We run family arcades and need a one-player, coin-operated claw crane that gives plush toys as prizes.
Our own works will build it, 300 a year, for indoor use.

1. Prizes: plush toys 150 to 300 mm long, up to 0.5 kg. A won toy must reach an outlet at the front without jamming.
2. The player steers left-right and front-back. The claw's centre must cover at least 450 x 350 mm, and the claw must reach toys lying on the chamber floor.
3. From the player's press to the toy's release: 15 s at most. One game every 30 s, all day.
4. It must roll through a doorway 900 mm wide and 2,000 mm high, stand within 1,000 x 1,000 mm, and weigh no more than 130 kg without toys.
5. Toys must be visible from the front and both sides: 8 kg of them in play, and 2 kg on display behind.
6. A player leaning on the controls with 400 N must not tip or bend it. The front corner of the glazing must stand a push of 200 N.
7. Mains: 230 V, 300 W rated, IEC 60320 C14 inlet, outer steelwork earthed.
8. It takes our coin acceptor (12 V, plate 64 x 124 mm, M4 holes at 52 x 108 mm, body 40 x 98 mm and 100 mm deep) and our 19 mm cam locks with flats at 16 mm.
9. A technician must be able to take the moving gear down in one piece with hand tools, with the cabinet left standing.
10. Works cost: EUR 900 at most.
11. We are a sheet-metal works with a small machine shop. There is money for two small dedicated tools at most, and two people assemble without lifting gear.

# The design

**What the brief fixes**

The doorway sets the width at 850 mm and the height at 1,900 mm. The body is 740 mm deep and the console adds 160 mm. The hoist lifts a claw of about 0.9 kg and a 0.5 kg toy: 14 N. The whole moving gear weighs about 6.6 kg with a toy.

**Reaching every toy**

1. *A bridge on two rails, with a carriage on the bridge.* A boom pivoted at the middle of the back would need 416 mm of reach for a 450 x 350 mm field (√(225² + 350²)). It would hang 15 N m on one bearing under a thin roof, and straight joystick moves would need two coordinated axes with position feedback. The gantry gives one motor per direction.

2. *Travel 523 x 410 mm between buffers.* The open claw sweeps a radius of 109 mm, and this travel leaves about 7 mm to the door glass. The hoist's 570 mm brings the prong tips to about 1 mm above the floor.

3. *12 mm round rails and cross rods.* The front cross rod carries about 25 N. Taken as hinged at its ends, it sags 25 x 734³ / (48 x 210,000 x 1,018) = 1 mm, which a claw on a cord tolerates.

**Three motors, no encoders**

4. *One motor and worm set for all three drives.* A 24 V motor gives 0.035 N m at 3,600 rpm. Through a 30:1 worm at 45% efficiency, that is 0.47 N m at 2 rev/s. The lead angle of 4.8° should hold the load, helped by shorted motors, so there is no brake. Spur gears would need several stages and a brake. Moves are timed and homed on switches, which saves encoders.

5. *Rubber tyres drive the gantry.* Two O-rings on each drive wheel grip the rod. With 3.6 kg on the bridge's tyres, grip is 0.9 x 9.81 x 3.6 = 32 N, enough for 4.8 m/s² on 6.6 kg. The carriage has 14 N. Toothed belts would pull harder, but need pulleys and tensioning. A through shaft turns both ends of the bridge together. Speed is 175 mm/s.

6. *Hoist on a 24 mm drum.* On the cord's second layer, at 15 mm radius, the pull is 0.47 / 0.015 = 31 N against 14 N. A full drop takes 3.5 s. A sprung arm senses slack cord when the claw lands.

**A grip that can be set**

7. *A solenoid closes three prongs, and their weight opens them.* A motor and screw would need end switches, and friction would blur the grip setting; coil current sets it directly. With the prongs closed, a toy's weight reaches the plunger about one to one: 5 N, plus 3 N for plunger, hub and prongs. The estimated pull is 15 N.

8. *Less voltage once closed.* The 20 ohm coil gets 48 V for 0.4 s, 36 V for the lift and 30 V for the carry: 46 + 227 + 135 = 408 J, or 14 W over 30 s. A thermal cut-out and a fuse sit in the winding.

**Getting a 300 mm toy out**

9. *Mouth 304 x 320 mm over a 60° slide.* A 300 mm toy fits across either side; at 282 mm it would have to tip or bend. At the turn, the gap from the hood's corner to the slide is about 321 mm. The bay is 320 mm wide, with 212 mm behind the raised flap, so a long toy can lie across it. It leaves end first through a 255 mm round outlet.

**A cabinet that people lean on**

10. *Folded 1 mm steel.* It weighs 7.9 kg/m², against 13.5 for 18 mm board, needs no dedicated tools and is easily earthed.

11. *A 2 mm channel behind the console.* At the control panel's outer edge, 400 N x 142 mm = 57 N m. The upper two M5 bolts take about 57 / 0.093 / 2 = 306 N each. Held at its ends, the 230 mm channel sees 57 x 93 / 230 = 23 N m at those bolts, or about 32 MPa, against a yield of at least 140 MPa for DC01.

12. *Glass corners bonded over their full height.* Alone, the 56 mm front strip would see 200 x 968 / 4 / 233 = 208 MPa, above the 120 MPa strength of toughened glass. Bonded to the side pane, it passes the push into that pane's plane.

13. *Rails hang in hooked slots.* With four screws loosened and the plug pulled, the gantry rises 5 mm, moves 12 mm sideways and comes down whole.

**Making 300 a year**

- Skins, doors, posts and roof: DC01, laser-cut and folded at an inside radius of one thickness. Base and roof corners are rolled. Welded units are powder-coated after welding, with the earth contacts masked.
- Gantry plates: 2 mm S235, with reamed bush holes, zinc-plated. Spring pins locate the motor brackets and so set the worm centres. Keepers and swing arm are S355.
- Rails and cross rods: C45 bar, sawn, tapped in a jig and chromed.
- Wheels, pulleys, drum and bushes: turned acetal, which runs without oil. Worm wheels are hobbed acetal; worms are turned C45.
- Claw: mild-steel tube and free-cutting steel caps and plunger, which carry the flux. Hub and collar are milled stainless; prongs and links are laser-cut stainless.
- Motor and carriage front covers: moulded ABS, 2 mm walls, 1° draft. They use up both tools.
- Diffusers: routed acrylic with grooves or slots for LED strip. Guards are laser-cut and bent hot.
- Bought: toughened glass, motors, coil, 350 W supply, switches, controls, locks and casters.

**Cables**

The harness climbs inside the left post to a socket near the roof. One loop serves the bridge, another the carriage, and a coiled lead the claw. Grommets line the 11 mm cable holes.

**Assembly and service**

1. Weld and coat base, posts, roof and console.
2. Fit casters, inlet, speaker and electrics tray; then prize ring, flap, console and doors.
3. Screw down the deck and guards; stand the posts on their spigots.
4. Build the carriage, slide it onto the bridge, add the rails and hang the gantry in the roof.
5. Two people lower the roof, estimated at 20 kg with the gantry. Plug in, and tie on the claw.
6. Rivet the rear wall; fit shelves, glass door with its contact and magnet, and side glass. Test the earth and the door contact.

Electrics are reached through the rear door.

**Check against the brief**

1. Prizes: a 300 mm toy passes the mouth endwise or along either side. Jamming is to be tested, as is the grip on real toys. Keeping children out is missed: a small child could climb in through the outlet. The flap needs a latch that opens only for a won toy, and always from inside; what drives it, and how it lets go from inside without power, have to be worked out. As a win unlatches it and it swings inward, whether a child can still get in, or be held in behind it, is to be tried with a dummy.
2. Field: met. Losing 10 mm at each end to the switches leaves 503 x 390 mm. Floor reached, though near the front and right limits a prong can catch the sill, the door contact or the lower lock. The front and right switch ramps must be 15 mm longer: the claw then clears the sill by about 7 mm, and 488 x 375 mm remain.
3. Pace: met by calculation, 3.5 + 0.4 + 3.5 + 3.0 + 0.4 = 10.8 s. That leaves 19 s of the 30 for coin and steering. Coil temperature to be tested, as is the wear of cord, tyres, worm wheels and motor brushes in all-day play.
4. Size: met, 850 wide, 1,900 high and about 920 mm deep with a caster's brake pedal turned to the rear. Mass estimated at 105 kg, to be weighed.
5. View: met for the toys in play; missed for those on display, which the rear posts hide from straight beside. Will a slanting view of them do for the buyer? At the model toy's 110 g, 8 kg is 73 toys and 2 kg is 18, where the shelves show eight. Whether the heap stays behind the 160 mm guards or they must be higher, and how many shelves the display needs, have to be worked out with the buyer's toys. The deck sags about 1.5 mm under 8 kg. The acrylic shelves sag about 4 mm under 1 kg each and their own weight; creep to be tested.
6. Lean: tipping met, 85 N m against about 309 N m, with the weight taken at the body's middle. The panel's bending round its cut-outs is to be tested, as is peel at the glass bond.
7. Mains: steady play takes 65 W for the coil, 38 W for two motors and 44 W for lamps, plus at most 51 W for electronics. These 198 W leave 102 W for losses: met. With the coil full on and two motors starting, input can briefly pass 300 W. Inlet met. Earth wires reach the base, roof, steel doors and control panel; the posts, rear wall, console body and lit faces rely on their screws, rivets and studs, which powder coat would insulate. Both sheets are therefore masked before coating where one of these clamps them, as are the studs and the seats of their nuts; their earthing is to be tested.
8. Acceptor and locks: met, with M4 clearance holes at 52 x 108 mm, a 41 x 99 mm opening, 180 mm of depth, and 19.3 mm lock holes with flats at 16.3 mm.
9. Gantry removal: unhooking met. It is wider than the door opening, so tilting it out is to be tried.
10. Cost: not costed, so EUR 900 isn't shown; parts, hours and moulds have to be priced before release. Equal motors, no encoders or brakes, and folded sheet serve it; two moulds at 300 a year work against it.
11. Tools and labour: two moulds, met if the PVC glazing channels need no die of their own; lifting weight to be confirmed.

Open weak spot: tyre grip depends on clean rods. How often they need wiping has to be found by test.

Guarding: gears are open, and with the mains switch as the only stop a technician could be caught. A reed contact on the sill, with its magnet on the glass door, therefore drops a relay as the door opens, which cuts motors and coil. The motors are then no longer shorted: that the worm alone holds the claw is to be tested.

Missed: the glass door has no stay and can swing into someone. It needs one that holds it open; how it grips the glass, and with what force it holds, have to be worked out.

Open points, not yet in the model that follows: flap latch, door stay and longer switch ramps. All three hold up its release, and so do the costing and the buyer's answer on the display: a no would change the rear posts.

design.py (build123d, millimetres) builds the pieces and their assembly, and ends with product, the parts list, where each made piece names the folder of its shop programs. Its other words: bodies: what moves as one, the first standing still; joins: how the copies of a body hold; joints: a tree, each at 0 in the pose drawn; stops: copies that meet at the end of a range; loops: pins that close a linkage; couples: gears, screws, belts and cables; followers: pushed along until they touch; springs: their two ends; cables: drawn only; order: each copy with the way it comes from, and how far; show: about six seconds of the product at work; carries: the load of its use; yearly: how many are made in a year; spec: the ratings, loads, sizes and flows of such a product; drives: what moves each axis; tools: tool points with their payload. Part 1 of 4:

FILE: design.py
"""Arcade claw crane: a steel cabinet with a glass chamber, a worm-driven gantry and a solenoid claw."""

import math
from functools import cache

from build123d import *


X, Y, Z = Vector(1, 0, 0), Vector(0, 1, 0), Vector(0, 0, 1)
BOTH = (-1, 1)
UP = (Align.CENTER, Align.CENTER, Align.MIN)
DOWN = (Align.CENTER, Align.CENTER, Align.MAX)
CLEAR = {3: 3.4, 4: 4.5, 5: 5.5, 6: 6.6}  # clearance holes
PILOT = 2.7  # for 3.5 sheet metal screws
CLINCH_HOLE, STUD_HOLE = {3: 4.2, 4: 5.4, 5: 6.4, 6: 8.7}, 4  # for clinch nuts, and for M4 clinch studs
GROMMET_HOLE, GROMMET_SLIT = 11, 7.5  # where a cable passes a sheet, and the slit by which a plugged one is laid in

# Cabinet. Sheet is bent at an inside radius of one thickness.
WIDTH, DEPTH, HEIGHT = 850, 900, 1900
CONSOLE_DEPTH = 160
HW, HD = WIDTH / 2, (DEPTH - CONSOLE_DEPTH) / 2
T, PLATE, HEAVY = 1, 2, 3  # skins, gantry plates, caster angles
BASE_Z, SILL_Z, ROOF_Z = 90, 815, 1790
ROOF_H = HEIGHT - ROOF_Z
BASE_R, ROOF_R = 70, 65
SILL, LEDGE, DECK_Z = 34, 20, 790
INNER_X, INNER_Y = HW - SILL, HD - SILL
DECK_SCREWS = [(s * (INNER_X - 12), y) for s in BOTH for y in (-10, 290)] + [(0, s * (INNER_Y - 12)) for s in BOTH]
CASTERS = [(sx * 314, sy * 322) for sx in BOTH for sy in BOTH]
CASTER_HOLES = [(sx * 30, sy * 21) for sx in BOTH for sy in BOTH]
CASTER_WHEEL, CASTER_TRAIL = 63, 22
SPEAKER_AT, SPEAKER_HOLES = (0, 200), [(sx * 42, sy * 42) for sx in BOTH for sy in BOTH]

# Prize chute and what the base holds
CHUTE_LEFT, CHUTE_RIGHT, CHUTE_BACK = -372, -66, 130  # a 30 cm toy lies behind the flap's swing
MOUTH_FRONT, MOUTH_BACK = LEDGE - INNER_Y, 4
BAY_X, BAY_Z, CHUTE_TOP = 160, 105, DECK_Z - 2
SLIDE_TOP, HOOD_Z = 470, 580
GUARD_L, GUARD_H, GUARD_T, GUARD_HOLES = 310, 160, 4, (-100, 100)
GUARDS = [Pos(-52, -172, DECK_Z + T) * Rot(Z=-90), Pos(-223, MOUTH_BACK + 6, DECK_Z + T)]
GUARD_FOOT = 20
SENSOR_AT, SENSOR_EARS = (-230, 700), (-62, 62)
TRAY_Z, TRAY_RISE = 450, 15
TRAY_STUDS = [(sx * 146, sz * 160) for sx in BOTH for sz in BOTH]
SUPPLY_AT, SUPPLY_HOLES = (-72, 0), [(sx * 25, sz * 75) for sx in BOTH for sz in BOTH]
BOARD_W, BOARD_H, BOARD_R, BOARD_T, BOARD_AT, BOARD_RISE = 140, 150, 4, 1.6, (58, 40), 10
BOARD_HOLES = [(sx * (BOARD_W / 2 - 5), sz * (BOARD_H / 2 - 5)) for sx in BOTH for sz in BOTH]
TILT_AT, TILT_EARS = (60, -130), (-14, 14)
SERVICE_Y, CASH_X, CASH_Z, CASH_BOX, CASH_PLAY = -190, 305, 300, (130, 140, 90), 2
CASH_Y = SERVICE_Y - 5 - CASH_BOX[1] / 2
METERS, METER_EARS, MENU_AT = [(262, 565), (262, 520), (262, 465)], (-27, 27), (262, 425)
INLET_AT, INLET_EARS, EARTH_AT, ACCEPTOR_LEAD = (-335, 220), (-20, 20), (-335, 300), (380, 570)
REAR_BOND, SERVICE_BOND, ROOF_BOND = (290, 560), (408, 502), (-394, 40)
PLUGS = {"supply": (60, -35), "gantry": (56, 25), "sensor": (30, 66), "console": (-25, 66), "service": (-63, 35), "acceptor": (-63, 5), "lights": (-63, -25), "tilt": (-5, -66), "speaker": (20, -66)}

# Doors. Each is a shallow tray on two hidden pins; x and z are the door's own, y points into the cabinet.
COIN_DOOR, COIN_AT = (170, 404), (311, 401)
REAR_DOOR, REAR_AT = (480, 480), (0, 440)
DOOR_GAP, DOOR_RIM, PIVOT, LOCK_INSET = 1.5, 18, 10, 29
ACCEPTOR_AT, ACCEPTOR_HOLES = (20, 117), [(sx * 26, sz * 54) for sx in BOTH for sz in BOTH]
LOCK_D, LOCK_FLATS, LOCK_L, TONGUE_L, TONGUE_PLAY = 19, 16, 20, 44, 0.5
PIN_D, PIN_HOLE, PIN_GRIP, PIN_PLAY, LUG_GAP = 5, 5.2, 4.8, 0.2, 1.4
FLAP_Y = DOOR_RIM + PLATE - PIVOT

# Lit fronts: a steel face on studs clamps an opal diffuser
DIFFUSER, GLOW = 15, 13
RING_Z, RING_OUT, RING_IN, RING_STUD_R, RING_LED_R = 308, 342, 255, 156, 143
RING_STUDS = [(RING_STUD_R * math.cos(math.radians(a)), RING_STUD_R * math.sin(math.radians(a))) for a in range(45, 360, 90)]
RING_LEAD_Y, RING_LEAD_Z = 14 - HD, RING_Z - 28
FLAP_R, FLAP_T, FLAP_PIVOT, FLAP_BAR, FLAP_SCREWS = 132, 3, 146, 118, [(-35, -8), (35, -8)]
MARQUEE_STUDS = [(x, 64) for x in (-330, -110, 110, 330)]
MARQUEE_HOLES = (7, 5, 5, 7)  # the inner pair locates the diffuser, the outer pair lets it grow with heat
CONSOLE_W, CONSOLE_H, CONSOLE_Z, CONSOLE_DIFFUSER = 524, 108, 678, 12
CONSOLE_L = CONSOLE_DEPTH - CONSOLE_DIFFUSER - T
CONSOLE_STUDS, CONSOLE_GLOW = [(-215, 0), (0, 14), (215, 0)], 11
GROOVE_W, GROOVE_DEPTH, LED_T, LED_W = 6, 9, 2, 8  # a groove behind the face's edge holds an LED strip that shines out to the rim
MARQUEE_GROOVE, CONSOLE_GROOVE = GLOW + 4, CONSOLE_GLOW + 4  # from the rim to the groove's middle
CONSOLE_LEAD, MARQUEE_LEAD, CONSOLE_SLOT = (174, CONSOLE_GROOVE - CONSOLE_H / 2), (HW - MARQUEE_GROOVE, 40), (80, 36)
CONSOLE_BOLTS = [(sx * 50, sz * 40) for sx in BOTH for sz in BOTH]
PANEL_W, PANEL_D, PANEL_Y = 382, 136, -74
PANEL_STUDS = [(sx * 182, sy * 55) for sx in BOTH for sy in BOTH]  # their nuts are inside the console
CONTROL_X, STICK_PIVOT = 128, -8
STICK_STUDS = [(sx * 31, sy * 31) for sx in BOTH for sy in BOTH]
LCD_STUDS = [(-56, 0), (56, 0)]

# Chamber
CHAMBER_H = ROOF_Z - SILL_Z
POST, POST_LIP, UPRIGHT_X, UPRIGHT_Y = 84, 16, 343, 352
POST_Y = HD - T - POST
SPIGOT_X, SPIGOT_H, SPIGOT_HOLES = 384, 70, (20, 50)
DUCT_AT, PLUG_NOTCH = (405, 359.5), (40, 13)  # the harness's plug goes through the notch
UPRIGHT_HOLES = [(-412, SILL_Z + CHAMBER_H / 2 + s * 150) for s in BOTH]
SLOT_X, SLOT_PITCH, SLOT_L, SLOT_Z = 358, 53, 18, 906
WINDOW_AT, SOCKET_Z, SOCKET_EARS = (-378, 1712), 1664, (-21, 21)
WALL_RIVETS, WALL_RIVET_D = [(s * 352, SILL_Z + CHAMBER_H / 2 + 200 * k) for s in BOTH for k in range(-2, 3)], 4
SHELF_Z, SHELF_T, SHELF_REACH = (1143, 1143 + 5 * SLOT_PITCH), 10, 68
GLASS, GLASS_INSET, CHANNEL_WALL, CHANNEL_H, PANE_ROOM = 5, 4, 2, 9, 1.5
PANE_X, PANE_Y = HW - GLASS_INSET - GLASS / 2, -HD + GLASS_INSET + GLASS / 2
PANE_FRONT, PANE_H = -HD + GLASS_INSET, CHAMBER_H - 2 * (CHANNEL_WALL + PANE_ROOM)
DOOR_W, DOOR_CLEAR, STRIP_EDGE = 720, 7, 365
DOOR_H = CHAMBER_H - 2 * DOOR_CLEAR
STRIP_W = HW - GLASS_INSET - STRIP_EDGE  # it laps the side pane's edge, and is bonded to it over its whole height
DOOR_PIVOT, GLASS_LOCK_X, GLASS_LOCK_Z = (-348, -359.5), 299, 36
SADDLE_T = 1.5
DOOR_STOP_X, DOOR_STOP_D = 350, 16
DOOR_STOP_Y = PANE_Y + (GLASS + DOOR_STOP_D) / 2
CONTACT_AT, CONTACT_CASE = (220, 24 - HD), (28, 10, 6)  # a reed contact on the sill; its magnet is on the door glass
HEADER_Z, HEADER_SCREWS, SIGN = 1682, [(x, 13) for x in (-250, 0, 250)], (300, 80, 1736)
TOY_PITCH, DECK_TOYS = 180, [(62, -150, -15), (140, -40, 20), (235, -170, -40), (300, -20, 50), (310, 150, 10), (-270, 170, 0)]
LAMP_Y, LAMP_L, LAMP_DROP = (-110, 240), 600, 16

# Gantry. Bridge and carriage have their origin at the cord's y and the height of the cross rods, the bridge's at x = 0, the carriage's on the cord's line.
CLAW_X, CLAW_Y, ROD_Z = -219, -240, 1722
TRAVEL_X, TRAVEL_Y, TRAVEL_Z = (-5, 518), (-5, 405), 570  # to the buffers: however it is turned, the open claw clears glass and shelves
ROD_D, SHAFT_D, SPRING_PIN = 12, 8, 3
RAIL_X, RAIL_Z = 340, 52
WHEEL_D, WHEEL_ROOT, WHEEL_W, WHEEL_OUT = 32, 26, 14, 27
RIDE = (WHEEL_ROOT + ROD_D) / 2
END_X = RAIL_X + WHEEL_OUT
END_FRONT, END_BACK = -41, 141.4  # the carriers' faces, when a wheel meets its buffer
CARRIER_Y = (CLAW_Y + TRAVEL_Y[0] + END_FRONT, CLAW_Y + TRAVEL_Y[1] + END_BACK)
CARRIER_LOW, HOOK_REACH, HOOK_RISE = 29, 12, 5  # below the rails; each rail's screws hang in hooked slots
CARRIER_HOLES = [(s * x, z) for s in BOTH for x, z in ((329, 33), (329, 55), (298, 55))]
BRIDGE_AXLES, BRIDGE_GEAR_X = (-3, 103), -316
BUFFER_D, BUFFER_L = 25, 25
BUSH_D, BUSH_FLANGE, END_PLAY = 12, 2, 0.2
HUB_END = WHEEL_OUT - BUSH_FLANGE - END_PLAY
WHEEL_PIN = 17
TYRE_BORE, TYRE_CORD, TYRE_SEAT, TYRE_FRICTION = 21, 3.5, 21.6, 0.9  # two O-rings on each drive wheel
MODULE, TEETH, WORM_D, GEAR_W = 1, 30, 12, 8
LEAD_ANGLE = math.degrees(math.asin(MODULE / WORM_D))
LEAD = math.pi * MODULE / math.cos(math.radians(LEAD_ANGLE))
BACKLASH, MESH, MESH_Z = 0.15, 21.1, 28
GEAR_HUB_D, GEAR_PIN = 16, 8
WORM_FOOT, WORM_NECK, WORM_TOP, WORM_SCREW = 5, (13, 18), 37, 9
MOTOR_D, MOTOR_L, MOTOR_SHAFT, MOTOR_BOSS, MOTOR_HOLES = 38, 62, 5, 14, (-14, 14)
MOTOR_NM, MOTOR_PEAK_NM, MOTOR_RPM, WORM_YIELD = 0.035, 0.105, 3600, 0.45
KEEPER_Z, KEEPER_HOLES, KEEPER_HOLE_Z = -9, (-8, 8), 2
BRACKET_Y, BRACKET_HOLES, BRACKET_HOLE_Z = (-8, 58), (5, 45), 28
BRACKET_PINS, CHANNEL_PIN = [(-3, 25), (53, 25)], (-10, KEEPER_HOLE_Z)  # spring pins set the worms' centre distance
FOOT_D, FOOT_H, FOOT_Z = 10, 6, 24  # the carriage's buffers
MOTOR_COVER_SCREWS = [(-331, 50), (-305, 50)]
SWITCH_W, SWITCH_BUTTON, BUTTON_X = 10.3, 7, 2.4
SWITCH_TRAVEL, SWITCH_PRESS, SWITCH_SET = 2.4, 2, 1.5  # it trips within 1.6; pressed on its ramp; set either way in its slot
RUN_ON, FLARE, FLARE_ANGLE = 6, 10, 20  # each roller runs up a flared ramp, and on along its flat while the axis stops
SWITCH_HOLES = [(-2, -2.8), (20.2, -13.1)]  # V3 microswitch
SWITCH_LEADS, TOP_LEAD, SLACK_LEAD, RIGHT_LEAD = (75, 8), (-44, -75.5), (-8, -22), (4, -44)  # holes for the switches' leads

CAR_W, CAR_LOW, CAR_HIGH = 124, -115, 34
CAR_FRONT, CAR_REAR = 10, 92
CAR_MID = (CAR_FRONT + CAR_REAR) / 2
ROD_Y = (CAR_FRONT - WHEEL_OUT, CAR_REAR + WHEEL_OUT)
AXLE_X, WINCH_X = 42, 8  # the cord's knot, outside the drum's flange, turns clear of the idler wheel
CHANNEL_SCREWS = [-AXLE_X + k for k in KEEPER_HOLES] + [AXLE_X]
SPACER, SPACER_X, SPACER_Z = 10, 56, -92
COVER_FRONT, COVER_TOP, COVER_SCREWS, BADGE_D, BADGE_Z = -22, -22, [(-55.5, -28), (55.5, -28)], 58, -70
CORD_D, DRUM_D, DRUM_FLANGE, DRUM_PIN_Y = 2, 24, 40, -9.5
PULLEY_R, PULLEY_W, PULLEY_BORE = 8, 8, 6
FIXED_PULLEY, SWING_PULLEY = (PULLEY_R, -34), (3 * PULLEY_R, -62)
ARM_PIVOT, ARM_Y, ARM_HALF, ARM_TAB_X, ARM_SWING = (-22, -62), 8, 6, 45, 7
ARM_STOPS, SPRING_POST = [(36, -52.5), (36, -78.7)], (ARM_TAB_X, -92)
GUIDE_LEGS, GUIDE_SCREWS, GUIDE_D, GUIDE_LIFT = (-103, -78), [(-5.5, -90.5), (5.5, -90.5)], 8, 6
STRIKER_BORE, TOP_SWITCH_X = 7, -18.5
CLAW_TOP, DISC_D, DISC_T = -125, 40, 2.5

# Claw, with its origin on top of the upper cap
TUBE_D, TUBE_BORE, HOUSING_L, CAP_D, CAP_T, CAP_SPIGOT = 38, 34, 104, 40, 3, 9
CAP_SCREWS, LEAD_Z, LEAD_BUSH, LEAD_SLIT = (60, 180, 300), -17, 6, 4
COIL_L, COIL_BORE, POLE_WASHER, PLUNGER_PLAY = 77.5, 19, 3, 0.12
PLUNGER_D, STROKE, PLUNGER_BUSH = 16, 30, (18, 12, 24, 1)  # the bush's outside, length, flange and its thickness
PRONG_ANGLES, PRONG_T, LINK_T, RIVET_D = (0, 120, 240), 3, 1.5, 3
HUB_PIN, KNEE_PIN, COLLAR_PIN = (14, -140), (48, -120), (31, -57)  # radius, height
PRONG_BELLY, PRONG_TIP = (96, -159), (100, -232)
LEVER_W, PRONG_W = 8.6, 5.5
KNEE_R = 10  # the blend under the knee
HUB_H, HUB_ARM, COLLAR_H, COLLAR_D = 10, 10, 10, 46

FRONT, REAR = Pos(0, -HD, 0), Pos(0, HD, 0) * Rot(Z=180)
ROOF = Pos(0, 0, ROOF_Z)
RING = FRONT * Pos(0, 0, RING_Z)
FLAP = RING * Pos(0, PIVOT, FLAP_PIVOT)
CONSOLE = FRONT * Pos(0, 0, CONSOLE_Z)
PANEL = CONSOLE * Pos(0, PANEL_Y, CONSOLE_H / 2)
COIN = FRONT * Pos(COIN_AT[0], 0, COIN_AT[1])
HATCH = REAR * Pos(REAR_AT[0], 0, REAR_AT[1])
TRAY = Pos(0, CHUTE_BACK + T, TRAY_Z)
BRIDGE = Pos(0, CLAW_Y, ROD_Z)
CARRIAGE = Pos(CLAW_X, CLAW_Y, ROD_Z)
CLAW = CARRIAGE * Pos(0, 0, CLAW_TOP)


# ---------------------------------------------------------------- helpers


def on(point, way, x=None):
    """A place at a point, with its z along way."""
    return Location(Plane(origin=point, z_dir=way, x_dir=x))


def spot(place, *point):
    return (place * Pos(*point)).position


def aim(place, way):
    return (place * Pos(way)).position - place.position


def polar(r, degrees, z=0):
    return Vector(r * math.cos(math.radians(degrees)), r * math.sin(math.radians(degrees)), z)


def face_on(y):
    """The plane of x and z at y; it looks toward -y."""
    return Plane.XZ.offset(-y)


def side_on(x):
    return Plane.YZ.offset(x)


def level(z):
    return Plane.XY.offset(z)


def at_y(y, points):
    return [(x, y, z) for x, z in points]


def at_z(z, points):
    return [(x, y, z) for x, y in points]


def pierce(points, d, way, depth=8):
    """Round holes, centred on the points."""
    with Locations(*[on(p, way) for p in points]):
        Cylinder(d / 2, depth, mode=Mode.SUBTRACT)


def block(x, y, z, mode=Mode.ADD):
    """A box between the limits x, y and z."""
    with Locations((sum(x) / 2, sum(y) / 2, sum(z) / 2)):
        Box(abs(x[1] - x[0]), abs(y[1] - y[0]), abs(z[1] - z[0]), mode=mode)


def fold(plane, points, t, length, radius=None):
    """Folded sheet: points run along one face, the metal lies to their left. radius: inside radii other than t, by corner."""
    points = [Vector(*p) for p in points]
    ways = [(b - a).normalized() for a, b in zip(points, points[1:])]
    faces = []
    for shift in (0, t):
        edges, here = [], points[0] + Z.cross(ways[0]) * shift
        for k, (u, v) in enumerate(zip(ways, ways[1:]), 1):
            turn, half = math.copysign(1, u.cross(v).Z), math.radians(u.get_angle(v)) / 2
            inside = (radius or {}).get(k, t)
            r = inside + t if turn > 0 else inside
            centre = points[k] - u * r * math.tan(half) + Z.cross(u) * r * turn
            arc = [centre - Z.cross(w) * (r * turn - shift) for w in (u, (u + v).normalized(), v)]
            edges += [Edge.make_line(here, arc[0]), Edge.make_three_point_arc(*arc)]
            here = arc[2]
        faces.append(edges + [Edge.make_line(here, points[-1] + Z.cross(ways[-1]) * shift)])
    ends = [Edge.make_line(faces[0][k] @ u, faces[1][k] @ u) for k, u in ((0, 0), (-1, 1))]
    extrude(plane * Face(Wire(faces[0] + faces[1] + ends)), amount=length, dir=plane.z_dir)


def turned(*points):
    """A body of revolution about z through (radius, z); a third number chamfers that corner."""
    corners, out = [Vector(p[0], 0, p[1]) for p in points], []
    for k, p in enumerate(points):
        near = (corners[k - 1], corners[(k + 1) % len(points)])
        out += [corners[k] + (n - corners[k]).normalized() * p[2] for n in near] if len(p) > 2 else [corners[k]]
    revolve(Face(Wire.make_polygon(out)), Axis.Z)


def switch_at(tip, push, body):
    """A microswitch whose free button ends at tip and points along push; its case lies toward body."""
    return on(Vector(tip) - push * SWITCH_BUTTON - body * BUTTON_X, body.cross(push), body)


def switch_holes(place, way, out):
    return [spot(place, x, y, 0) + way * out for x, y in SWITCH_HOLES]


def switch_seats(*places):
    """A hole on which each switch pivots, and a slot in which its trip point is set."""
    for place in places:
        with BuildSketch(Plane(place)) as seat:
            with Locations(SWITCH_HOLES[0]):
                SlotCenterToCenter(2 * SWITCH_SET, CLEAR[3], rotation=90)
            with Locations(SWITCH_HOLES[1]):
                Circle(CLEAR[3] / 2)
        extrude(seat.sketch, amount=SWITCH_W / 2 + PLATE + 0.5, both=True, mode=Mode.SUBTRACT)


def ramp(end, z, lift):
    """The tip and the knee of a ramp whose flat lies at z and ends at end; the flare leads on from there, up or down by lift."""
    flare = polar(FLARE, FLARE_ANGLE)
    return [(end - flare.X, z + lift * flare.Y), (end, z)]


SWITCH_Y = CAR_FRONT - SWITCH_W / 2
END_SWITCH_X, END_ROLLER, END_RAMP_Z = -END_X - PLATE - SWITCH_W / 2, 10.5, RAIL_Z - CARRIER_LOW - PLATE
HOME_X = CLAW_X + TRAVEL_X[0] - CAR_W / 2  # the carriage's left side, on its buffer
LEFT_ROLLER, LEFT_RAMP_Z, RIGHT_ROLLER, RIGHT_RAMP_Z = -307, CAR_HIGH - 2, 50, -18
FRONT_SWITCH = switch_at((END_SWITCH_X, END_FRONT + END_ROLLER, END_RAMP_Z - SWITCH_PRESS), -Z, Y)
BACK_SWITCH = switch_at((END_SWITCH_X, END_BACK - END_ROLLER, END_RAMP_Z - SWITCH_PRESS), -Z, -Y)
LEFT_SWITCH = switch_at((LEFT_ROLLER, BRACKET_Y[1] + 4 + SWITCH_W / 2, LEFT_RAMP_Z + SWITCH_PRESS), Z, -X)
RIGHT_SWITCH = switch_at((RIGHT_ROLLER, CAR_REAR + SWITCH_W / 2, RIGHT_RAMP_Z + SWITCH_PRESS), Z, -X)
TOP_SWITCH = switch_at((TOP_SWITCH_X, SWITCH_Y, GUIDE_LEGS[1] + SWITCH_PRESS), Z, -X)
SLACK_SWITCH = switch_at((-42.5, SWITCH_Y, ARM_PIVOT[1] + ARM_HALF + 4.6), -Z, X)
BRIDGE_MOTOR = on((BRIDGE_GEAR_X, BRIDGE_AXLES[0] + MESH, RAIL_Z + RIDE - MESH_Z), Z, -Y)
CARRIAGE_MOTORS = [on((x + MESH, CAR_MID, RIDE - MESH_Z), Z, -X) for x in (-AXLE_X, WINCH_X)]


def motor_holes(place):
    return [spot(place, 0, k, PLATE) for k in MOTOR_HOLES]


# ---------------------------------------------------------------- base


def make_base_shell():
    with BuildPart() as shell:
        rim = INNER_X + 2 * T
        fold(face_on(HD - T), [(-rim, SILL_Z), (-HW, SILL_Z), (-HW, BASE_Z), (HW, BASE_Z), (HW, SILL_Z), (rim, SILL_Z)], T, 2 * (HD - T), {2: BASE_R - T, 3: BASE_R - T})
        for plane in (face_on(INNER_Y - T), Plane((0, T - INNER_Y, 0), -X, Y)):  # sill steps that carry the deck
            fold(plane, [(rim + 5, SILL_Z), (INNER_X, SILL_Z), (INNER_X, DECK_Z), (INNER_X - LEDGE, DECK_Z)], T, 2 * (INNER_Y - T))
        pierce(at_z(DECK_Z, DECK_SCREWS[:4]), PILOT, Z)
        pierce([(s * DUCT_AT[0], DUCT_AT[1], SILL_Z) for s in BOTH], GROMMET_HOLE, Z)
        block((-DUCT_AT[0], -INNER_X), (DUCT_AT[1] - GROMMET_SLIT / 2, DUCT_AT[1] + GROMMET_SLIT / 2), (SILL_Z - T, SILL_Z), Mode.SUBTRACT)
        pierce([(x + dx, y + dy, BASE_Z) for x, y in CASTERS for dx, dy in CASTER_HOLES], CLEAR[6], Z)
        with BuildSketch(level(BASE_Z)):
            with Locations(SPEAKER_AT):
                with Locations(SPEAKER_HOLES):
                    Circle(STUD_HOLE / 2)
                with GridLocations(12, 0, 5, 1):
                    SlotOverall(64, 6, rotation=90)
        extrude(amount=T, mode=Mode.SUBTRACT)
    return shell.part


def base_end():
    """The blank that the front and rear panels share; y points into the cabinet."""
    with BuildPart() as panel:
        with BuildSketch(face_on(T)) as outline:
            with Locations((0, BASE_Z)):
                Rectangle(WIDTH, SILL_Z - 2 * T - BASE_Z, align=(Align.CENTER, Align.MIN))
            fillet(outline.vertices().group_by(Axis.Y)[0], BASE_R)
        extrude(amount=T)
        half = INNER_X + 1.5
        fold(side_on(-half), [(SILL + LEDGE, DECK_Z), (SILL, DECK_Z), (SILL, SILL_Z), (0, SILL_Z), (0, SILL_Z - 10)], T, 2 * half)
        for s in BOTH:
            block((s * (INNER_X - LEDGE - 0.5), s * HW), (SILL - 2, SILL + LEDGE), (DECK_Z - T, DECK_Z + T), Mode.SUBTRACT)
        pierce([(0, HD - DECK_SCREWS[-1][1], DECK_Z)], PILOT, Z)
    return panel.part


def glass_door_holes(z):
    """The holes for pivot and stop, and the lock's slot, in the sill and under the roof."""
    pierce([(DOOR_PIVOT[0], DOOR_PIVOT[1] + HD, z)], 8, Z)
    pierce([(DOOR_STOP_X, DOOR_STOP_Y + HD, z)], PILOT, Z)
    with BuildSketch(level(z)) as slot:
        with Locations((GLASS_LOCK_X, GLASS_INSET + LOCK_L + 0.5)):
            SlotOverall(76, 7)
    extrude(slot.sketch, amount=3, both=True, mode=Mode.SUBTRACT)


def make_front_panel():
    blank = base_end()
    with BuildPart() as panel:
        add(blank)
        with BuildSketch(face_on(T)):
            with Locations(COIN_AT):
                RectangleRounded(COIN_DOOR[0] + 2 * DOOR_GAP, COIN_DOOR[1] + 2 * DOOR_GAP, 1)
            with Locations((0, RING_Z)):
                Circle(RING_IN / 2 + 2)
                with Locations(RING_STUDS):
                    Circle(CLEAR[4] / 2)
                with Locations((RING_LED_R, 0), (-RING_LED_R, 0)):
                    Circle(2.5)
            with Locations((0, CONSOLE_Z)):
                with Locations(CONSOLE_BOLTS):
                    Circle(CLEAR[5] / 2)
                SlotOverall(*CONSOLE_SLOT)
        extrude(amount=T, mode=Mode.SUBTRACT)
        glass_door_holes(SILL_Z)
        pierce([(CONTACT_AT[0], CONTACT_AT[1] + HD, SILL_Z)], 5, Z)  # for the door contact's lead
    return panel.part


def make_rear_panel():
    blank = base_end()
    with BuildPart() as panel:
        add(blank)
        with BuildSketch(face_on(T)):
            with Locations(REAR_AT):
                RectangleRounded(REAR_DOOR[0] + 2 * DOOR_GAP, REAR_DOOR[1] + 2 * DOOR_GAP, 1)
            with Locations(INLET_AT):
                RectangleRounded(28, 48, 1)  # IEC 60320 C14 inlet module
                with Locations([(x, 0) for x in INLET_EARS]):
                    Circle(PILOT / 2)
            with Locations(EARTH_AT, REAR_BOND):
                Circle(STUD_HOLE / 2)
        extrude(amount=T, mode=Mode.SUBTRACT)
        with BuildSketch(level(SILL_Z)):
            with Locations((INNER_X + 1.5, HD - UPRIGHT_Y - PLUG_NOTCH[1] / 2)):
                RectangleRounded(2 * PLUG_NOTCH[0], PLUG_NOTCH[1], 2)
        extrude(amount=-T, mode=Mode.SUBTRACT)
    return panel.part


def make_caster_angle():
    with BuildPart() as angle:
        fold(face_on(HD - T), [(-48, 32), (-48, 0), (HW - BASE_R - CASTERS[-1][0], 0)], HEAVY, 2 * (HD - T))
        pierce([(dx, s * CASTERS[-1][1] + dy, 0) for s in BOTH for dx, dy in CASTER_HOLES], CLINCH_HOLE[6], Z)
    return angle.part


SLOPE = Vector(CHUTE_LEFT + BAY_X, 0, SLIDE_TOP - BAY_Z)
SLIDE_LEAD = Vector(-BAY_X, RING_LEAD_Y, BAY_Z) + SLOPE * (RING_Z - BAY_Z) / SLOPE.Z


def make_chute_slide():
    with BuildPart() as slide:
        fold(face_on(CHUTE_BACK), [(BAY_X, BAY_Z), (-BAY_X, BAY_Z), (CHUTE_LEFT, SLIDE_TOP), (CHUTE_LEFT, CHUTE_TOP)], T, HD - T + CHUTE_BACK)
        pierce([SLIDE_LEAD], GROMMET_HOLE, SLOPE.cross(Y))
    return slide.part


def make_chute_hood():
    with BuildPart() as hood:
        fold(face_on(CHUTE_BACK), [(CHUTE_RIGHT, CHUTE_TOP), (CHUTE_RIGHT, HOOD_Z), (BAY_X, HOOD_Z), (BAY_X, BAY_Z - 8)], T, HD - T + CHUTE_BACK)
        fold(face_on(CHUTE_BACK - 2), [(CHUTE_RIGHT + 16, DECK_Z), (CHUTE_RIGHT, DECK_Z), (CHUTE_RIGHT, DECK_Z - 10)], T, CHUTE_BACK - MOUTH_FRONT - 4)  # carries the deck
        pierce([(BAY_X, RING_LEAD_Y, RING_LEAD_Z)], GROMMET_HOLE, X)
    return hood.part


def make_console_bracket():  # backs the front panel from the hood to the sill, where a player leans on the console
    with BuildPart() as bracket:
        half = -CHUTE_RIGHT - 2 * T
        fold(level(HOOD_Z + T), [(-half, 26), (-half, T), (half, T), (half, 26)], PLATE, SILL_Z - 5 - HOOD_Z)
        with BuildSketch(face_on(T + PLATE)):
            with Locations((0, CONSOLE_Z)):
                SlotOverall(*CONSOLE_SLOT)
                with Locations(CONSOLE_BOLTS):
                    Circle(CLEAR[5] / 2)
        extrude(amount=PLATE, mode=Mode.SUBTRACT)
    return bracket.part


def make_partition():  # closes the chute, carries the deck's middle and the electrics
    with BuildPart() as wall:
        edge, top, bay = HW - T, DECK_Z - 2 * T, BAY_X + 8
        with BuildSketch(face_on(T)):
            Polygon((-bay, BASE_Z + T), (bay, BASE_Z + T), (bay, top - 70), (edge, top - 70), (edge, top), (-edge, top), (-edge, SLIDE_TOP + 50), (-bay, BAY_Z - 10), align=None)
            with Locations((SENSOR_AT[0], SENSOR_AT[1])):
                SlotOverall(70, 12, mode=Mode.SUBTRACT)
                with Locations([(x, 0) for x in SENSOR_EARS]):
                    Circle(2, mode=Mode.SUBTRACT)
            with Locations([(x, TRAY_Z + z) for x, z in TRAY_STUDS]):
                Circle(2, mode=Mode.SUBTRACT)
        extrude(amount=T)
        half = INNER_X - LEDGE - 2
        fold(side_on(-half), [(18, DECK_Z), (0, DECK_Z), (0, DECK_Z - 10)], T, 2 * half)
    return wall.part


def make_service_bracket():  # cash box shelf and meter panel
    with BuildPart() as bracket:
        fold(side_on(BAY_X + T), [(SERVICE_Y, 600), (SERVICE_Y, CASH_Z), (-HD + 28, CASH_Z)], T, HW - BAY_X - 2 * T)
        with BuildSketch(face_on(SERVICE_Y + T)):
            with Locations(METERS):
                RectangleRounded(41, 27, 1)
                with Locations([(x, 0) for x in METER_EARS]):
                    Circle(PILOT / 2)
            with Locations(MENU_AT):
                Circle(6.1)
            with Locations(SERVICE_BOND):
                Circle(STUD_HOLE / 2)
            with Locations(ACCEPTOR_LEAD):
                Circle(15)
        extrude(amount=T, mode=Mode.SUBTRACT)
    return bracket.part


def tray(w, h, depth):
    """A sheet on y = 0 with four rims toward +y."""
    inset = 2 * T + 0.5
    fold(level(inset - h / 2), [(-w / 2, depth), (-w / 2, 0), (w / 2, 0), (w / 2, depth)], T, h - 2 * inset)
    fold(side_on(inset - w / 2), [(depth, h / 2), (0, h / 2), (0, -h / 2), (depth, -h / 2)], T, w - 2 * inset)


def make_cash_box():
    with BuildPart() as box:
        tray(*CASH_BOX)
        with BuildSketch(level(CASH_BOX[1] / 2)):
            with Locations((0, CASH_BOX[2] - 25)):
                SlotOverall(70, 22)
        extrude(amount=-T, mode=Mode.SUBTRACT)
    return box.part


def make_box_guide():  # one each side of the cash box
    with BuildPart() as guide:
        fold(face_on(60), [(0, 12), (0, 0), (14, 0)], T, 120)
        chamfer(guide.edges().filter_by(Axis.X).group_by(Axis.Z)[-1], 4)
    return guide.part


def make_deck():
    with BuildPart() as deck:
        with BuildSketch():
            RectangleRounded(2 * INNER_X - 3, 2 * INNER_Y - 3, 2)
            with Locations(((CHUTE_LEFT + CHUTE_RIGHT) / 2, (MOUTH_FRONT + MOUTH_BACK) / 2)):
                RectangleRounded(CHUTE_RIGHT - CHUTE_LEFT - 2, MOUTH_BACK - MOUTH_FRONT, 5, mode=Mode.SUBTRACT)
        extrude(amount=T)
        pierce(at_z(0, DECK_SCREWS), CLEAR[4], Z)
        pierce([spot(Pos(0, 0, -DECK_Z) * g, x, GUARD_FOOT, 0) for g in GUARDS for x in GUARD_HOLES], PILOT, Z)
    return deck.part


def make_chute_guard():
    with BuildPart() as guard:
        fold(side_on(-GUARD_L / 2), [(0, GUARD_H), (0, 0), (GUARD_FOOT + 10, 0)], GUARD_T, GUARD_L)
        fillet(guard.edges().filter_by(Axis.Y).group_by(Axis.Z)[-1], 10)
        pierce([(x, GUARD_FOOT, 0) for x in GUARD_HOLES], CLEAR[4], Z, 10)
    return guard.part


def make_electrics_tray():
    with BuildPart() as sheet:
        top = TRAY_RISE - T
        fold(level(-190), [(-156, 0), (-135, 0), (-135, top), (135, top), (135, 0), (156, 0)], T, 380)
        pierce(at_y(0, TRAY_STUDS), CLEAR[4], Y)
        pierce([(SUPPLY_AT[0] + x, top, SUPPLY_AT[1] + z) for x, z in SUPPLY_HOLES], CLEAR[4], Y)
        pierce([(BOARD_AT[0] + x, top, BOARD_AT[1] + z) for x, z in BOARD_HOLES], 4.2, Y)
        pierce([(TILT_AT[0] + x, top, TILT_AT[1]) for x in TILT_EARS], PILOT, Y)
    return sheet.part


def make_main_board():
    with BuildPart() as board:
        with BuildSketch():
            RectangleRounded(BOARD_W, BOARD_H, BOARD_R)
            with Locations(BOARD_HOLES):
                Circle(1.6, mode=Mode.SUBTRACT)
        extrude(amount=BOARD_T)
    return board.part


# ---------------------------------------------------------------- doors and flap


def lock_hole(d):
    """In a sketch: the cam lock's hole, 19 with flats at 16."""
    with BuildSketch() as hole:
        Circle(d / 2 + 0.15)
        Rectangle(d + 1, LOCK_FLATS + 0.3, mode=Mode.INTERSECT)
    return hole.sketch


def door(w, h):
    tray(w, h, DOOR_RIM)
    pierce([(w / 2 - PIVOT, PIVOT, s * h / 2) for s in BOTH], PIN_HOLE, Z)
    pierce([(w / 2, PIVOT, h / 4)], STUD_HOLE, X)  # for the earth lead
    extrude(face_on(T) * Pos(LOCK_INSET - w / 2, 0) * lock_hole(LOCK_D), amount=T, mode=Mode.SUBTRACT)


def make_coin_door():
    with BuildPart() as leaf:
        door(*COIN_DOOR)
        with BuildSketch(face_on(T)):
            with Locations(ACCEPTOR_AT):
                RectangleRounded(41, 99, 1)
                with Locations(ACCEPTOR_HOLES):
                    Circle(CLEAR[4] / 2)
            with Locations((-70, 165)):
                SlotOverall(34, 10, rotation=90)
        extrude(amount=T, mode=Mode.SUBTRACT)
    return leaf.part


def make_rear_door():
    with BuildPart() as leaf:
        door(*REAR_DOOR)
        with BuildSketch(face_on(T)):
            with Locations((0, -170), (0, 170)):
                with GridLocations(100, 12, 3, 4):
                    SlotOverall(80, 4)
        extrude(amount=T, mode=Mode.SUBTRACT)
    return leaf.part


def make_hinge_lug():
    with BuildPart() as lug:
        fold(side_on(-10), [(T - PIVOT, 22), (T - PIVOT, 0), (7, 0)], PLATE, 20)
        pierce([(0, 0, 0)], PIN_HOLE, Z)
    return lug.part


def make_door_strike():  # the door shuts on its lip, and the lock's tongue turns in behind it
    with BuildPart() as strike:
        fold(level(-20), [(-22, T), (-4, T), (-4, DOOR_RIM), (7, DOOR_RIM)], PLATE, 40)
    return strike.part


def clip_end(d, groove, z):
    """The end of a pin with a DIN 6799 groove that begins at z."""
    return [(d / 2, z), (groove / 2, z), (groove / 2, z + 0.8), (d / 2, z + 0.8), (d / 2, z + 2.5, 0.4), (0, z + 2.5)]


def make_hinge_pin():
    with BuildPart() as pin:
        turned((0, -2), (4, -2, 0.4), (4, 0), (PIN_D / 2 - 0.05, 0), *clip_end(PIN_D - 0.1, 4, PIN_GRIP))
    return pin.part


def make_lock_tongue():
    with BuildPart() as tongue:
        with BuildSketch():
            with Locations((TONGUE_L / 2 - 4, 0)):
                SlotOverall(TONGUE_L + 8, 16)
            Rectangle(6.2, 6.2, mode=Mode.SUBTRACT)
        extrude(amount=PLATE)
    return tongue.part


def make_lock_plate():
    """A saddle: the lock's flats key into it, and its lip hooks round the edge of the glass."""
    hole = lock_hole(LOCK_D)
    with BuildPart() as plate:
        half, edge = 17, GLASS_LOCK_Z - DOOR_CLEAR
        with BuildSketch():
            Circle(half)
            Rectangle(edge, 2 * half, align=(Align.MIN, Align.CENTER))
            add(hole, mode=Mode.SUBTRACT)
        extrude(amount=SADDLE_T)
        fold(face_on(half), [(edge + 2 * SADDLE_T, -GLASS - 3.5), (edge + 2 * SADDLE_T, SADDLE_T), (edge - 5, SADDLE_T)], SADDLE_T, 2 * half)
    return plate.part


def make_flap_bar():
    with BuildPart() as bar:
        back, half = FLAP_Y, FLAP_BAR / 2
        fold(level(-15), [(half, -5.5), (half, back), (-half, back), (-half, -5.5)], T, 20.5)
        pierce([(s * half, 0, 0) for s in BOTH], PIN_HOLE, X)
        pierce(at_y(back, FLAP_SCREWS), PILOT, Y)
    return bar.part


def make_prize_flap():
    with BuildPart() as flap:
        with BuildSketch(face_on(FLAP_Y + FLAP_T)):
            with Locations((0, -FLAP_PIVOT)):
                Circle(FLAP_R)
            with Locations((0, -20)):
                RectangleRounded(FLAP_BAR - 8, 50, 4)
            with Locations(FLAP_SCREWS):
                Circle(CLEAR[4] / 2, mode=Mode.SUBTRACT)
        extrude(amount=FLAP_T)
    return flap.part


# ---------------------------------------------------------------- lit fronts


def make_ring_diffuser():
    with BuildPart() as ring:
        with BuildSketch(face_on(0)):
            Circle(RING_OUT / 2)
            Circle(RING_IN / 2, mode=Mode.SUBTRACT)
            for start in (-80, 100):  # slots for the LED strips
                SlotArc(Edge.make_circle(RING_LED_R, start_angle=start, end_angle=start + 160), 8, mode=Mode.SUBTRACT)
            with Locations(RING_STUDS):
                Circle(2.5, mode=Mode.SUBTRACT)
        extrude(amount=DIFFUSER)
    return ring.part


def make_ring_face():
    with BuildPart() as ring:
        with BuildSketch(face_on(0)):
            Circle(RING_OUT / 2 - GLOW)
            with Locations(RING_STUDS):
                Circle(9)
            Circle(RING_IN / 2 + 8, mode=Mode.SUBTRACT)
            r = 147
            for tip in range(-13, 347, 60):  # six arrows, cut through
                with BuildLine():
                    ThreePointArc(polar(r + 2, tip + 5), polar(r + 2, tip + 15), polar(r + 2, tip + 26))
                    Line(polar(r + 2, tip + 26), polar(r - 2, tip + 26))
                    ThreePointArc(polar(r - 2, tip + 26), polar(r - 2, tip + 15), polar(r - 2, tip + 5))
                    Polyline(polar(r - 2, tip + 5), polar(r - 6, tip + 5), polar(r, tip), polar(r + 6, tip + 5), polar(r + 2, tip + 5))
                make_face(mode=Mode.SUBTRACT)
        extrude(amount=T)
    return ring.part


def arch(inset, top):
    """The roof's outline, less a margin."""
    with BuildSketch() as outline:
        with Locations((0, inset)):
            Rectangle(WIDTH - 2 * inset, top - 2 * inset, align=(Align.CENTER, Align.MIN))
        fillet(outline.vertices().group_by(Axis.Y)[-1], ROOF_R - inset)
    return outline.sketch


def marquee_loop(out):
    """The middle line of the marquee's groove, grown outward."""
    outline = arch(MARQUEE_GROOVE - out, ROOF_H)
    with BuildSketch() as loop:
        add(outline)
        fillet(loop.vertices().group_by(Axis.Y)[0], 12 + out)
    return loop.sketch


def console_loop(out):
    """The middle line of the console's groove, grown outward."""
    with BuildSketch() as loop:
        SlotOverall(CONSOLE_W - 2 * (CONSOLE_GROOVE - out), CONSOLE_H - 2 * (CONSOLE_GROOVE - out))
    return loop.sketch


def groove(loop):
    extrude(face_on(0) * (loop(GROOVE_W / 2) - loop(-GROOVE_W / 2)), amount=GROOVE_DEPTH, mode=Mode.SUBTRACT)


def make_marquee_diffuser():
    with BuildPart() as plate:
        extrude(face_on(0) * arch(0, ROOF_H), amount=DIFFUSER)
        groove(marquee_loop)
        for place, d in zip(at_y(0, MARQUEE_STUDS), MARQUEE_HOLES):
            pierce([place], d, Y, 2 * DIFFUSER)
    return plate.part


def make_marquee_face():
    with BuildPart() as plate:
        extrude(face_on(0) * arch(GLOW, ROOF_H), amount=T)
    return plate.part


def make_console_shell():
    with BuildPart() as shell:
        with BuildSketch(face_on(0)):
            SlotOverall(CONSOLE_W, CONSOLE_H)
            SlotOverall(CONSOLE_W - 2 * T, CONSOLE_H - 2 * T, mode=Mode.SUBTRACT)
            with Locations((0, -CONSOLE_H / 2)):
                Rectangle(0.2, 4, mode=Mode.SUBTRACT)  # welded seam
        extrude(amount=CONSOLE_L)
        with BuildSketch(level(CONSOLE_H / 2)):
            with Locations((0, PANEL_Y)):
                RectangleRounded(PANEL_W - 38, PANEL_D - 36, 6)
                with Locations(PANEL_STUDS):
                    Circle(CLEAR[4] / 2)
        extrude(amount=-T, mode=Mode.SUBTRACT)
    return shell.part


def make_console_front():
    with BuildPart() as plate:
        with BuildSketch(face_on(0)):
            SlotOverall(CONSOLE_W - 2 * T, CONSOLE_H - 2 * T)
            with Locations(CONSOLE_STUDS):
                Circle(CLEAR[4] / 2, mode=Mode.SUBTRACT)
            with Locations(CONSOLE_LEAD):
                Circle(3, mode=Mode.SUBTRACT)
        extrude(amount=T)
    return plate.part


def make_console_back():
    with BuildPart() as plate:
        with BuildSketch(face_on(0)):
            SlotOverall(CONSOLE_W - 2 * T, CONSOLE_H - 2 * T)
            SlotOverall(CONSOLE_W - 46, 62, mode=Mode.SUBTRACT)
            with Locations(CONSOLE_BOLTS):
                Circle(CLINCH_HOLE[5] / 2, mode=Mode.SUBTRACT)
        extrude(amount=PLATE)
    return plate.part


def make_console_diffuser():
    with BuildPart() as plate:
        with BuildSketch(face_on(0)):
            SlotOverall(CONSOLE_W, CONSOLE_H)
            with Locations(CONSOLE_STUDS):
                Circle(2.5, mode=Mode.SUBTRACT)
        extrude(amount=CONSOLE_DIFFUSER)
        groove(console_loop)
    return plate.part


def make_console_face():
    with BuildPart() as plate:
        with BuildSketch(face_on(0)):
            SlotOverall(CONSOLE_W - 2 * CONSOLE_GLOW, CONSOLE_H - 2 * CONSOLE_GLOW)
        extrude(amount=T)
    return plate.part


def make_control_panel():
    with BuildPart() as panel:
        with BuildSketch():
            RectangleRounded(PANEL_W, PANEL_D, 4)
            SlotOverall(88, 40, mode=Mode.SUBTRACT)
            with Locations((-CONTROL_X, 0)):
                Circle(9, mode=Mode.SUBTRACT)
            with Locations((CONTROL_X, 0)):
                Circle(12.25, mode=Mode.SUBTRACT)  # 24 mm arcade button
        extrude(amount=PLATE)
    return panel.part


# ---------------------------------------------------------------- chamber and roof


def make_post():
    """The left post, about the middle of its outer corner; turned over, it is the right one."""
    with BuildPart() as post:
        fold(level(-CHAMBER_H / 2), [(POST + 2, 0), (0, 0), (0, -POST), (POST_LIP, -POST)], T, CHAMBER_H)
        pierce([(HW - SPIGOT_X, 0, s * (CHAMBER_H / 2 - z)) for s in BOTH for z in SPIGOT_HOLES], CLEAR[5], Y)
        pierce([(HW + x, 0, z - SILL_Z - CHAMBER_H / 2) for x, z in WALL_RIVETS if x < 0], WALL_RIVET_D + 0.1, Y)
    return post.part


def upright():
    """Closes the left post's rear leg into a cable duct, and takes the shelf brackets."""
    with BuildPart() as strip:
        fold(level(SILL_Z), [(T - HW, UPRIGHT_Y), (-UPRIGHT_X, UPRIGHT_Y), (-UPRIGHT_X, HD - 2 * T)], T, CHAMBER_H)
        with BuildSketch(face_on(UPRIGHT_Y + T)):
            with Locations([(-SLOT_X, SLOT_Z + k * SLOT_PITCH) for k in range(13)]):
                Rectangle(3, SLOT_L)
            with Locations(UPRIGHT_HOLES):
                Circle(2.5)
        extrude(amount=T, mode=Mode.SUBTRACT)
    return strip.part


def make_left_upright():
    blank = upright()
    with BuildPart() as strip:
        add(blank)
        with BuildSketch(face_on(UPRIGHT_Y + T)):
            with Locations(WINDOW_AT):
                RectangleRounded(28, 50, 4)
            with Locations([(WINDOW_AT[0] + x, SOCKET_Z) for x in SOCKET_EARS]):
                Circle(PILOT / 2)
        extrude(amount=T, mode=Mode.SUBTRACT)
    return strip.part


def make_right_upright():
    blank = upright()
    with BuildPart() as strip:
        add(mirror(blank, Plane.YZ, mode=Mode.PRIVATE))
        pierce([(SOCKET_EARS[1] - WINDOW_AT[0], UPRIGHT_Y, SOCKET_Z)], 5, Y)
    return strip.part


def make_post_spigot():  # 1 clear in the post's duct, whose rear wall is screwed to it
    with BuildPart() as spigot:
        fold(level(0), [(39, -14), (39, 0), (-39, 0), (-39, -14)], PLATE, SPIGOT_H)
        chamfer(spigot.edges().filter_by(Axis.X).group_by(Axis.Y)[0], 4)
        pierce([(0, 0, z) for z in SPIGOT_HOLES], CLINCH_HOLE[5], Y)
    return spigot.part


def make_rear_wall():
    with BuildPart() as wall:
        block((-364, 364), (-T, 0), (SILL_Z + 2 * T, ROOF_Z - 2 * T))
        half = UPRIGHT_X - 6
        fold(side_on(-half), [(-16, SILL_Z), (0, SILL_Z), (0, ROOF_Z), (-16, ROOF_Z)], T, 2 * half)
        pierce(at_y(0, WALL_RIVETS), WALL_RIVET_D + 0.2, Y)
    return wall.part


def make_left_shelf_bracket():
    """Its origin is on the upright's face, under the shelf."""
    with BuildPart() as bracket:
        seat = SLOT_Z + 4 * SLOT_PITCH - SLOT_L / 2 - SHELF_Z[0]
        hooks = [p for z in (seat - SLOT_PITCH, seat) for p in ((0, z), (1.4, z), (1.4, z - 6), (6, z - 6), (6, z + 9), (0, z + 9))]
        with BuildSketch(side_on(-1)):
            Polygon((-SHELF_REACH, 0), (-SHELF_REACH, -13), (-10, -30), (-8, seat - SLOT_PITCH - 10), (0, seat - SLOT_PITCH - 10), *hooks, (0, 0), align=None)
        extrude(amount=PLATE, dir=X)
        nose = -SHELF_REACH - 4.5
        fold(level(-13), [(-1, 3 - SHELF_REACH), (-1, nose), (17, nose)], PLATE, 13)
        block((3.5, 17), (nose, nose + PLATE), (0, SHELF_T / 2))
    return bracket.part


def make_right_shelf_bracket():
    left = make_left_shelf_bracket()
    with BuildPart() as bracket:
        add(mirror(left, Plane.YZ, mode=Mode.PRIVATE))
    return bracket.part


def make_shelf():
    with BuildPart() as shelf:
        with BuildSketch():
            with Locations((0, -SHELF_REACH / 2 - 1.2)):
                RectangleRounded(2 * SLOT_X + 14, SHELF_REACH + 2, 3)
            with Locations((0, 4)):
                RectangleRounded(2 * UPRIGHT_X - 1, 24, 3)
        extrude(amount=SHELF_T)
    return shelf.part


CHANNEL_SECTION = [(-4.5, 0), (4.5, 0), (4.5, CHANNEL_H), (2.55, CHANNEL_H), (2.55, CHANNEL_WALL), (-2.55, CHANNEL_WALL), (-2.55, CHANNEL_H), (-4.5, CHANNEL_H)]
SIDE_CHANNEL_L, POST_CHANNEL_L, STRIP_CHANNEL_L = POST_Y - PANE_FRONT - GLASS - 2, CHAMBER_H - 2 * CHANNEL_H, STRIP_W - 8


def glazing_channel(length):
    with BuildPart() as channel:
        with BuildSketch(side_on(-length / 2)):
            Polygon(*CHANNEL_SECTION, align=None)
        extrude(amount=length)
    return channel.part


def make_side_channel():
    return glazing_channel(SIDE_CHANNEL_L)


def make_post_channel():
    return glazing_channel(POST_CHANNEL_L)


def make_strip_channel():
    return glazing_channel(STRIP_CHANNEL_L)

def make_roof_shell():
    with BuildPart() as shell:
        fold(face_on(HD - T), [(INNER_X + 2 * T, 0), (HW, 0), (HW, ROOF_H), (-HW, ROOF_H), (-HW, 0), (-INNER_X - 2 * T, 0)], T, 2 * (HD - T), {2: ROOF_R - T, 3: ROOF_R - T})
        pierce([(*DUCT_AT, 0)], GROMMET_HOLE, Z)
    return shell.part


def roof_end():
    outline = arch(0, ROOF_H)
    with BuildPart() as panel:
        extrude(face_on(T) * outline, amount=T)
        block((-HW, HW), (0, T), (0, 2 * T), Mode.SUBTRACT)
        half = INNER_X + 1.5
        fold(side_on(-half), [(0, 10), (0, 0), (SILL, 0), (SILL, 22)], T, 2 * half)
    return panel.part


def make_roof_front():
    blank = roof_end()
    with BuildPart() as panel:
        add(blank)
        pierce(at_y(0, MARQUEE_STUDS), CLEAR[4], Y)
        pierce(at_y(0, [MARQUEE_LEAD]), 6, Y)
        pierce(at_y(SILL, HEADER_SCREWS), PILOT, Y)
        glass_door_holes(0)
    return panel.part


def make_roof_back():
    blank = roof_end()
    with BuildPart() as panel:
        add(blank)
        pierce(at_y(0, [ROOF_BOND]), STUD_HOLE, Y)
    return panel.part


def rail_carrier():
    """The gantry lies toward -y. It is lifted in with its rail screws loose, moved to the left and let down into the hooks; the ears spring as the screws are tightened."""
    with BuildPart() as carrier:
        top, rail, track = ROOF_H - T, ROD_Z + RAIL_Z - ROOF_Z, ROD_Z + END_RAMP_Z - ROOF_Z
        low = rail - CARRIER_LOW
        half = [(308, 25), (308, low), (386, low), (386, 75), (352, top - 4)]
        with BuildSketch(face_on(PLATE)) as outline:
            Polygon(*half, *[(-x, z) for x, z in reversed(half)], align=None)
            fillet(outline.vertices().filter_by(lambda v: v.Y < 80), 4)
            for x in (-RAIL_X, RAIL_X):
                hook = [Vector(x, rail), Vector(x, rail + HOOK_RISE), Vector(x + HOOK_REACH, rail + HOOK_RISE), Vector(x + HOOK_REACH, low)]
                for a, b in zip(hook, hook[1:]):
                    SlotCenterPoint((a + b) / 2, b, CLEAR[6], mode=Mode.SUBTRACT)
        extrude(amount=PLATE)
        fold(side_on(-350), [(22, top), (0, top), (0, top - 10)], PLATE, 700)
        fold(side_on(-END_X - 14), [(0, low + 5), (0, track), *ramp(-END_ROLLER - RUN_ON, track, -1)[::-1]], PLATE, 10)  # for the bridge's switch
    return carrier.part


def make_rail_carrier():
    blank = rail_carrier()
    with BuildPart() as carrier:
        add(mirror(blank, Plane.XZ, mode=Mode.PRIVATE))
        pierce(at_y(0, MARQUEE_STUDS), 18, Y)  # for a nut driver
    return carrier.part


def make_rear_rail_carrier():
    blank = rail_carrier()
    with BuildPart() as carrier:
        add(blank)
        pierce(at_y(0, CARRIER_HOLES), 5, Y)
    return carrier.part


def make_lamp_rail():
    with BuildPart() as rail:
        fold(side_on(-LAMP_L / 2 - 20), [(-32, -T), (-15, -T), (-15, -LAMP_DROP), (15, -LAMP_DROP), (15, -T), (32, -T)], T, LAMP_L + 40)
        pierce([(s * (LAMP_L / 2 - 7), 0, -LAMP_DROP) for s in BOTH], PILOT, Z)
    return rail.part


def make_header():
    with BuildPart() as header:
        block((-412, 412), (0, 3), (HEADER_Z - ROOF_Z, -1))
        block((-INNER_X + 4, INNER_X - 4), (0, 3), (-1, 22))
        pierce(at_y(0, HEADER_SCREWS), CLEAR[4], Y)
    return header.part


def make_sign():
    with BuildPart() as sign:
        with BuildSketch(face_on(0)):
            RectangleRounded(SIGN[0], SIGN[1], 2)
        extrude(amount=3)
    return sign.part


SIDE_HEADER_H = ROOF_Z - CHANNEL_H - 1 - HEADER_Z


def make_side_header():
    with BuildPart() as header:
        with BuildSketch(side_on(-1)):
            RectangleRounded(SIDE_CHANNEL_L - 18, SIDE_HEADER_H, 2)
        extrude(amount=2)
    return header.part


# ---------------------------------------------------------------- gantry: shafts, wheels and gears

RAIL_L, ROD_L, ROD_THREAD = CARRIER_Y[1] - CARRIER_Y[0], 2 * END_X, 14
SHAFT_L, SHAFT_PINS = 2 * END_X + 10, (-RAIL_X - WHEEL_PIN, BRIDGE_GEAR_X + GEAR_PIN, RAIL_X + WHEEL_PIN)
AXLE_ENDS = (ROD_Y[0] - WHEEL_W / 2, ROD_Y[1] + WHEEL_W / 2)
AXLE_PINS = (ROD_Y[0] + WHEEL_PIN, CAR_MID + GEAR_PIN, ROD_Y[1] - WHEEL_PIN)
WINCH_PINS, WINCH_CLIP = (DRUM_PIN_Y, CAR_MID + GEAR_PIN), CAR_REAR + BUSH_FLANGE + END_PLAY
DRUM_FRONT, DRUM_BACK = -13, CAR_FRONT - BUSH_FLANGE - END_PLAY


def tapped_rod(length):
    with BuildPart() as rod:
        Cylinder(ROD_D / 2, length)
        pierce([(0, 0, s * length / 2) for s in BOTH], 6, Z, 2 * ROD_THREAD)
    return rod.part


def make_rail():
    return tapped_rod(RAIL_L)


def make_cross_rod():
    return tapped_rod(ROD_L)


def cross_holes(places):
    pierce([(0, 0, z) for z in places], SPRING_PIN, Y, 40)


def make_bridge_shaft():
    with BuildPart() as shaft:
        Cylinder(SHAFT_D / 2, SHAFT_L)
        cross_holes(SHAFT_PINS)
    return shaft.part


def make_carriage_axle():
    with BuildPart() as axle:
        turned((0, AXLE_ENDS[0]), (SHAFT_D / 2, AXLE_ENDS[0], 0.5), (SHAFT_D / 2, AXLE_ENDS[1], 0.5), (0, AXLE_ENDS[1]))
        cross_holes(AXLE_PINS)
    return axle.part


def make_winch_shaft():
    with BuildPart() as shaft:
        turned((0, DRUM_FRONT), (SHAFT_D / 2, DRUM_FRONT, 0.5), *clip_end(SHAFT_D, 6, WINCH_CLIP))
        cross_holes(WINCH_PINS)
    return shaft.part


IDLER_TREAD, DRIVE_TREAD = (RIDE + 0.3, ROD_D / 2 + 0.3), (RIDE, ROD_D / 2 + 0.8)  # centre and radius


def tread(centre, radius):
    revolve(Plane.XZ * Pos(centre, 0) * Face(Wire.make_circle(radius)), Axis.Z, mode=Mode.SUBTRACT)


def make_drive_wheel():
    """The rod lies between two tyres, clear of the tread."""
    with BuildPart() as wheel:
        r, w, bore = WHEEL_D / 2, WHEEL_W / 2, SHAFT_D / 2
        turned((bore, -w, 0.4), (r, -w, 0.4), (r, w, 0.4), (10, w), (10, HUB_END, 0.5), (bore, HUB_END, 0.4))
        tread(*DRIVE_TREAD)
        with BuildSketch(Plane.XZ):
            with Locations([(TYRE_SEAT / 2, s * TYRE_CORD) for s in BOTH]):
                Rectangle(r, TYRE_CORD + 0.1, align=(Align.MIN, Align.CENTER))
        revolve(axis=Axis.Z, mode=Mode.SUBTRACT)
        cross_holes([WHEEL_PIN])
    return wheel.part


def make_idler_wheel():
    with BuildPart() as wheel:
        r, w, bore = WHEEL_D / 2, WHEEL_W / 2, SHAFT_D / 2
        turned((bore, -w, 0.4), (r, -w, 0.4), (r, w, 0.4), (bore, w, 0.4))
        tread(*IDLER_TREAD)
    return wheel.part


STUD_THREAD = {3: 5.5, 5: 11}


def stud(body, shoulder, bore, length, groove, screw):
    """Stands on z = 0, screwed from behind; a wheel of that bore and length runs between its shoulder and an E-clip."""
    with BuildPart() as pin:
        d = bore - 0.08
        turned((0, 0), (body / 2, 0, 0.3), (body / 2, shoulder), (d / 2, shoulder), *clip_end(d, groove, shoulder + length + 0.3))
        pierce([(0, 0, 0)], screw, Z, 2 * STUD_THREAD[screw])
    return pin.part


WHEEL_SHOULDER, LONG_SHOULDER, SHORT_SHOULDER = WHEEL_OUT - WHEEL_W / 2 - 0.15, 6, 2


def make_wheel_stud():
    return stud(12, WHEEL_SHOULDER, SHAFT_D, WHEEL_W, 6, 5)


def make_long_stud():
    return stud(9, LONG_SHOULDER, PULLEY_BORE, PULLEY_W, 4, 3)


def make_short_stud():
    return stud(9, SHORT_SHOULDER, PULLEY_BORE, PULLEY_W, 4, 3)


def make_shaft_bush():
    with BuildPart() as bush:
        bore, seat = SHAFT_D / 2 + 0.05, BUSH_D / 2 + 0.03
        turned((bore, -7, 0.3), (seat, -7, 0.5), (seat, 0), (8, 0), (8, BUSH_FLANGE, 0.3), (bore, BUSH_FLANGE, 0.3))
    return bush.part


WORM_OUT, WORM_ROOT = WORM_D + 2 * MODULE, WORM_D - 2.5 * MODULE
WORM_GAP = LEAD / 2 - 2.5 * MODULE * math.tan(math.radians(20))  # at the root
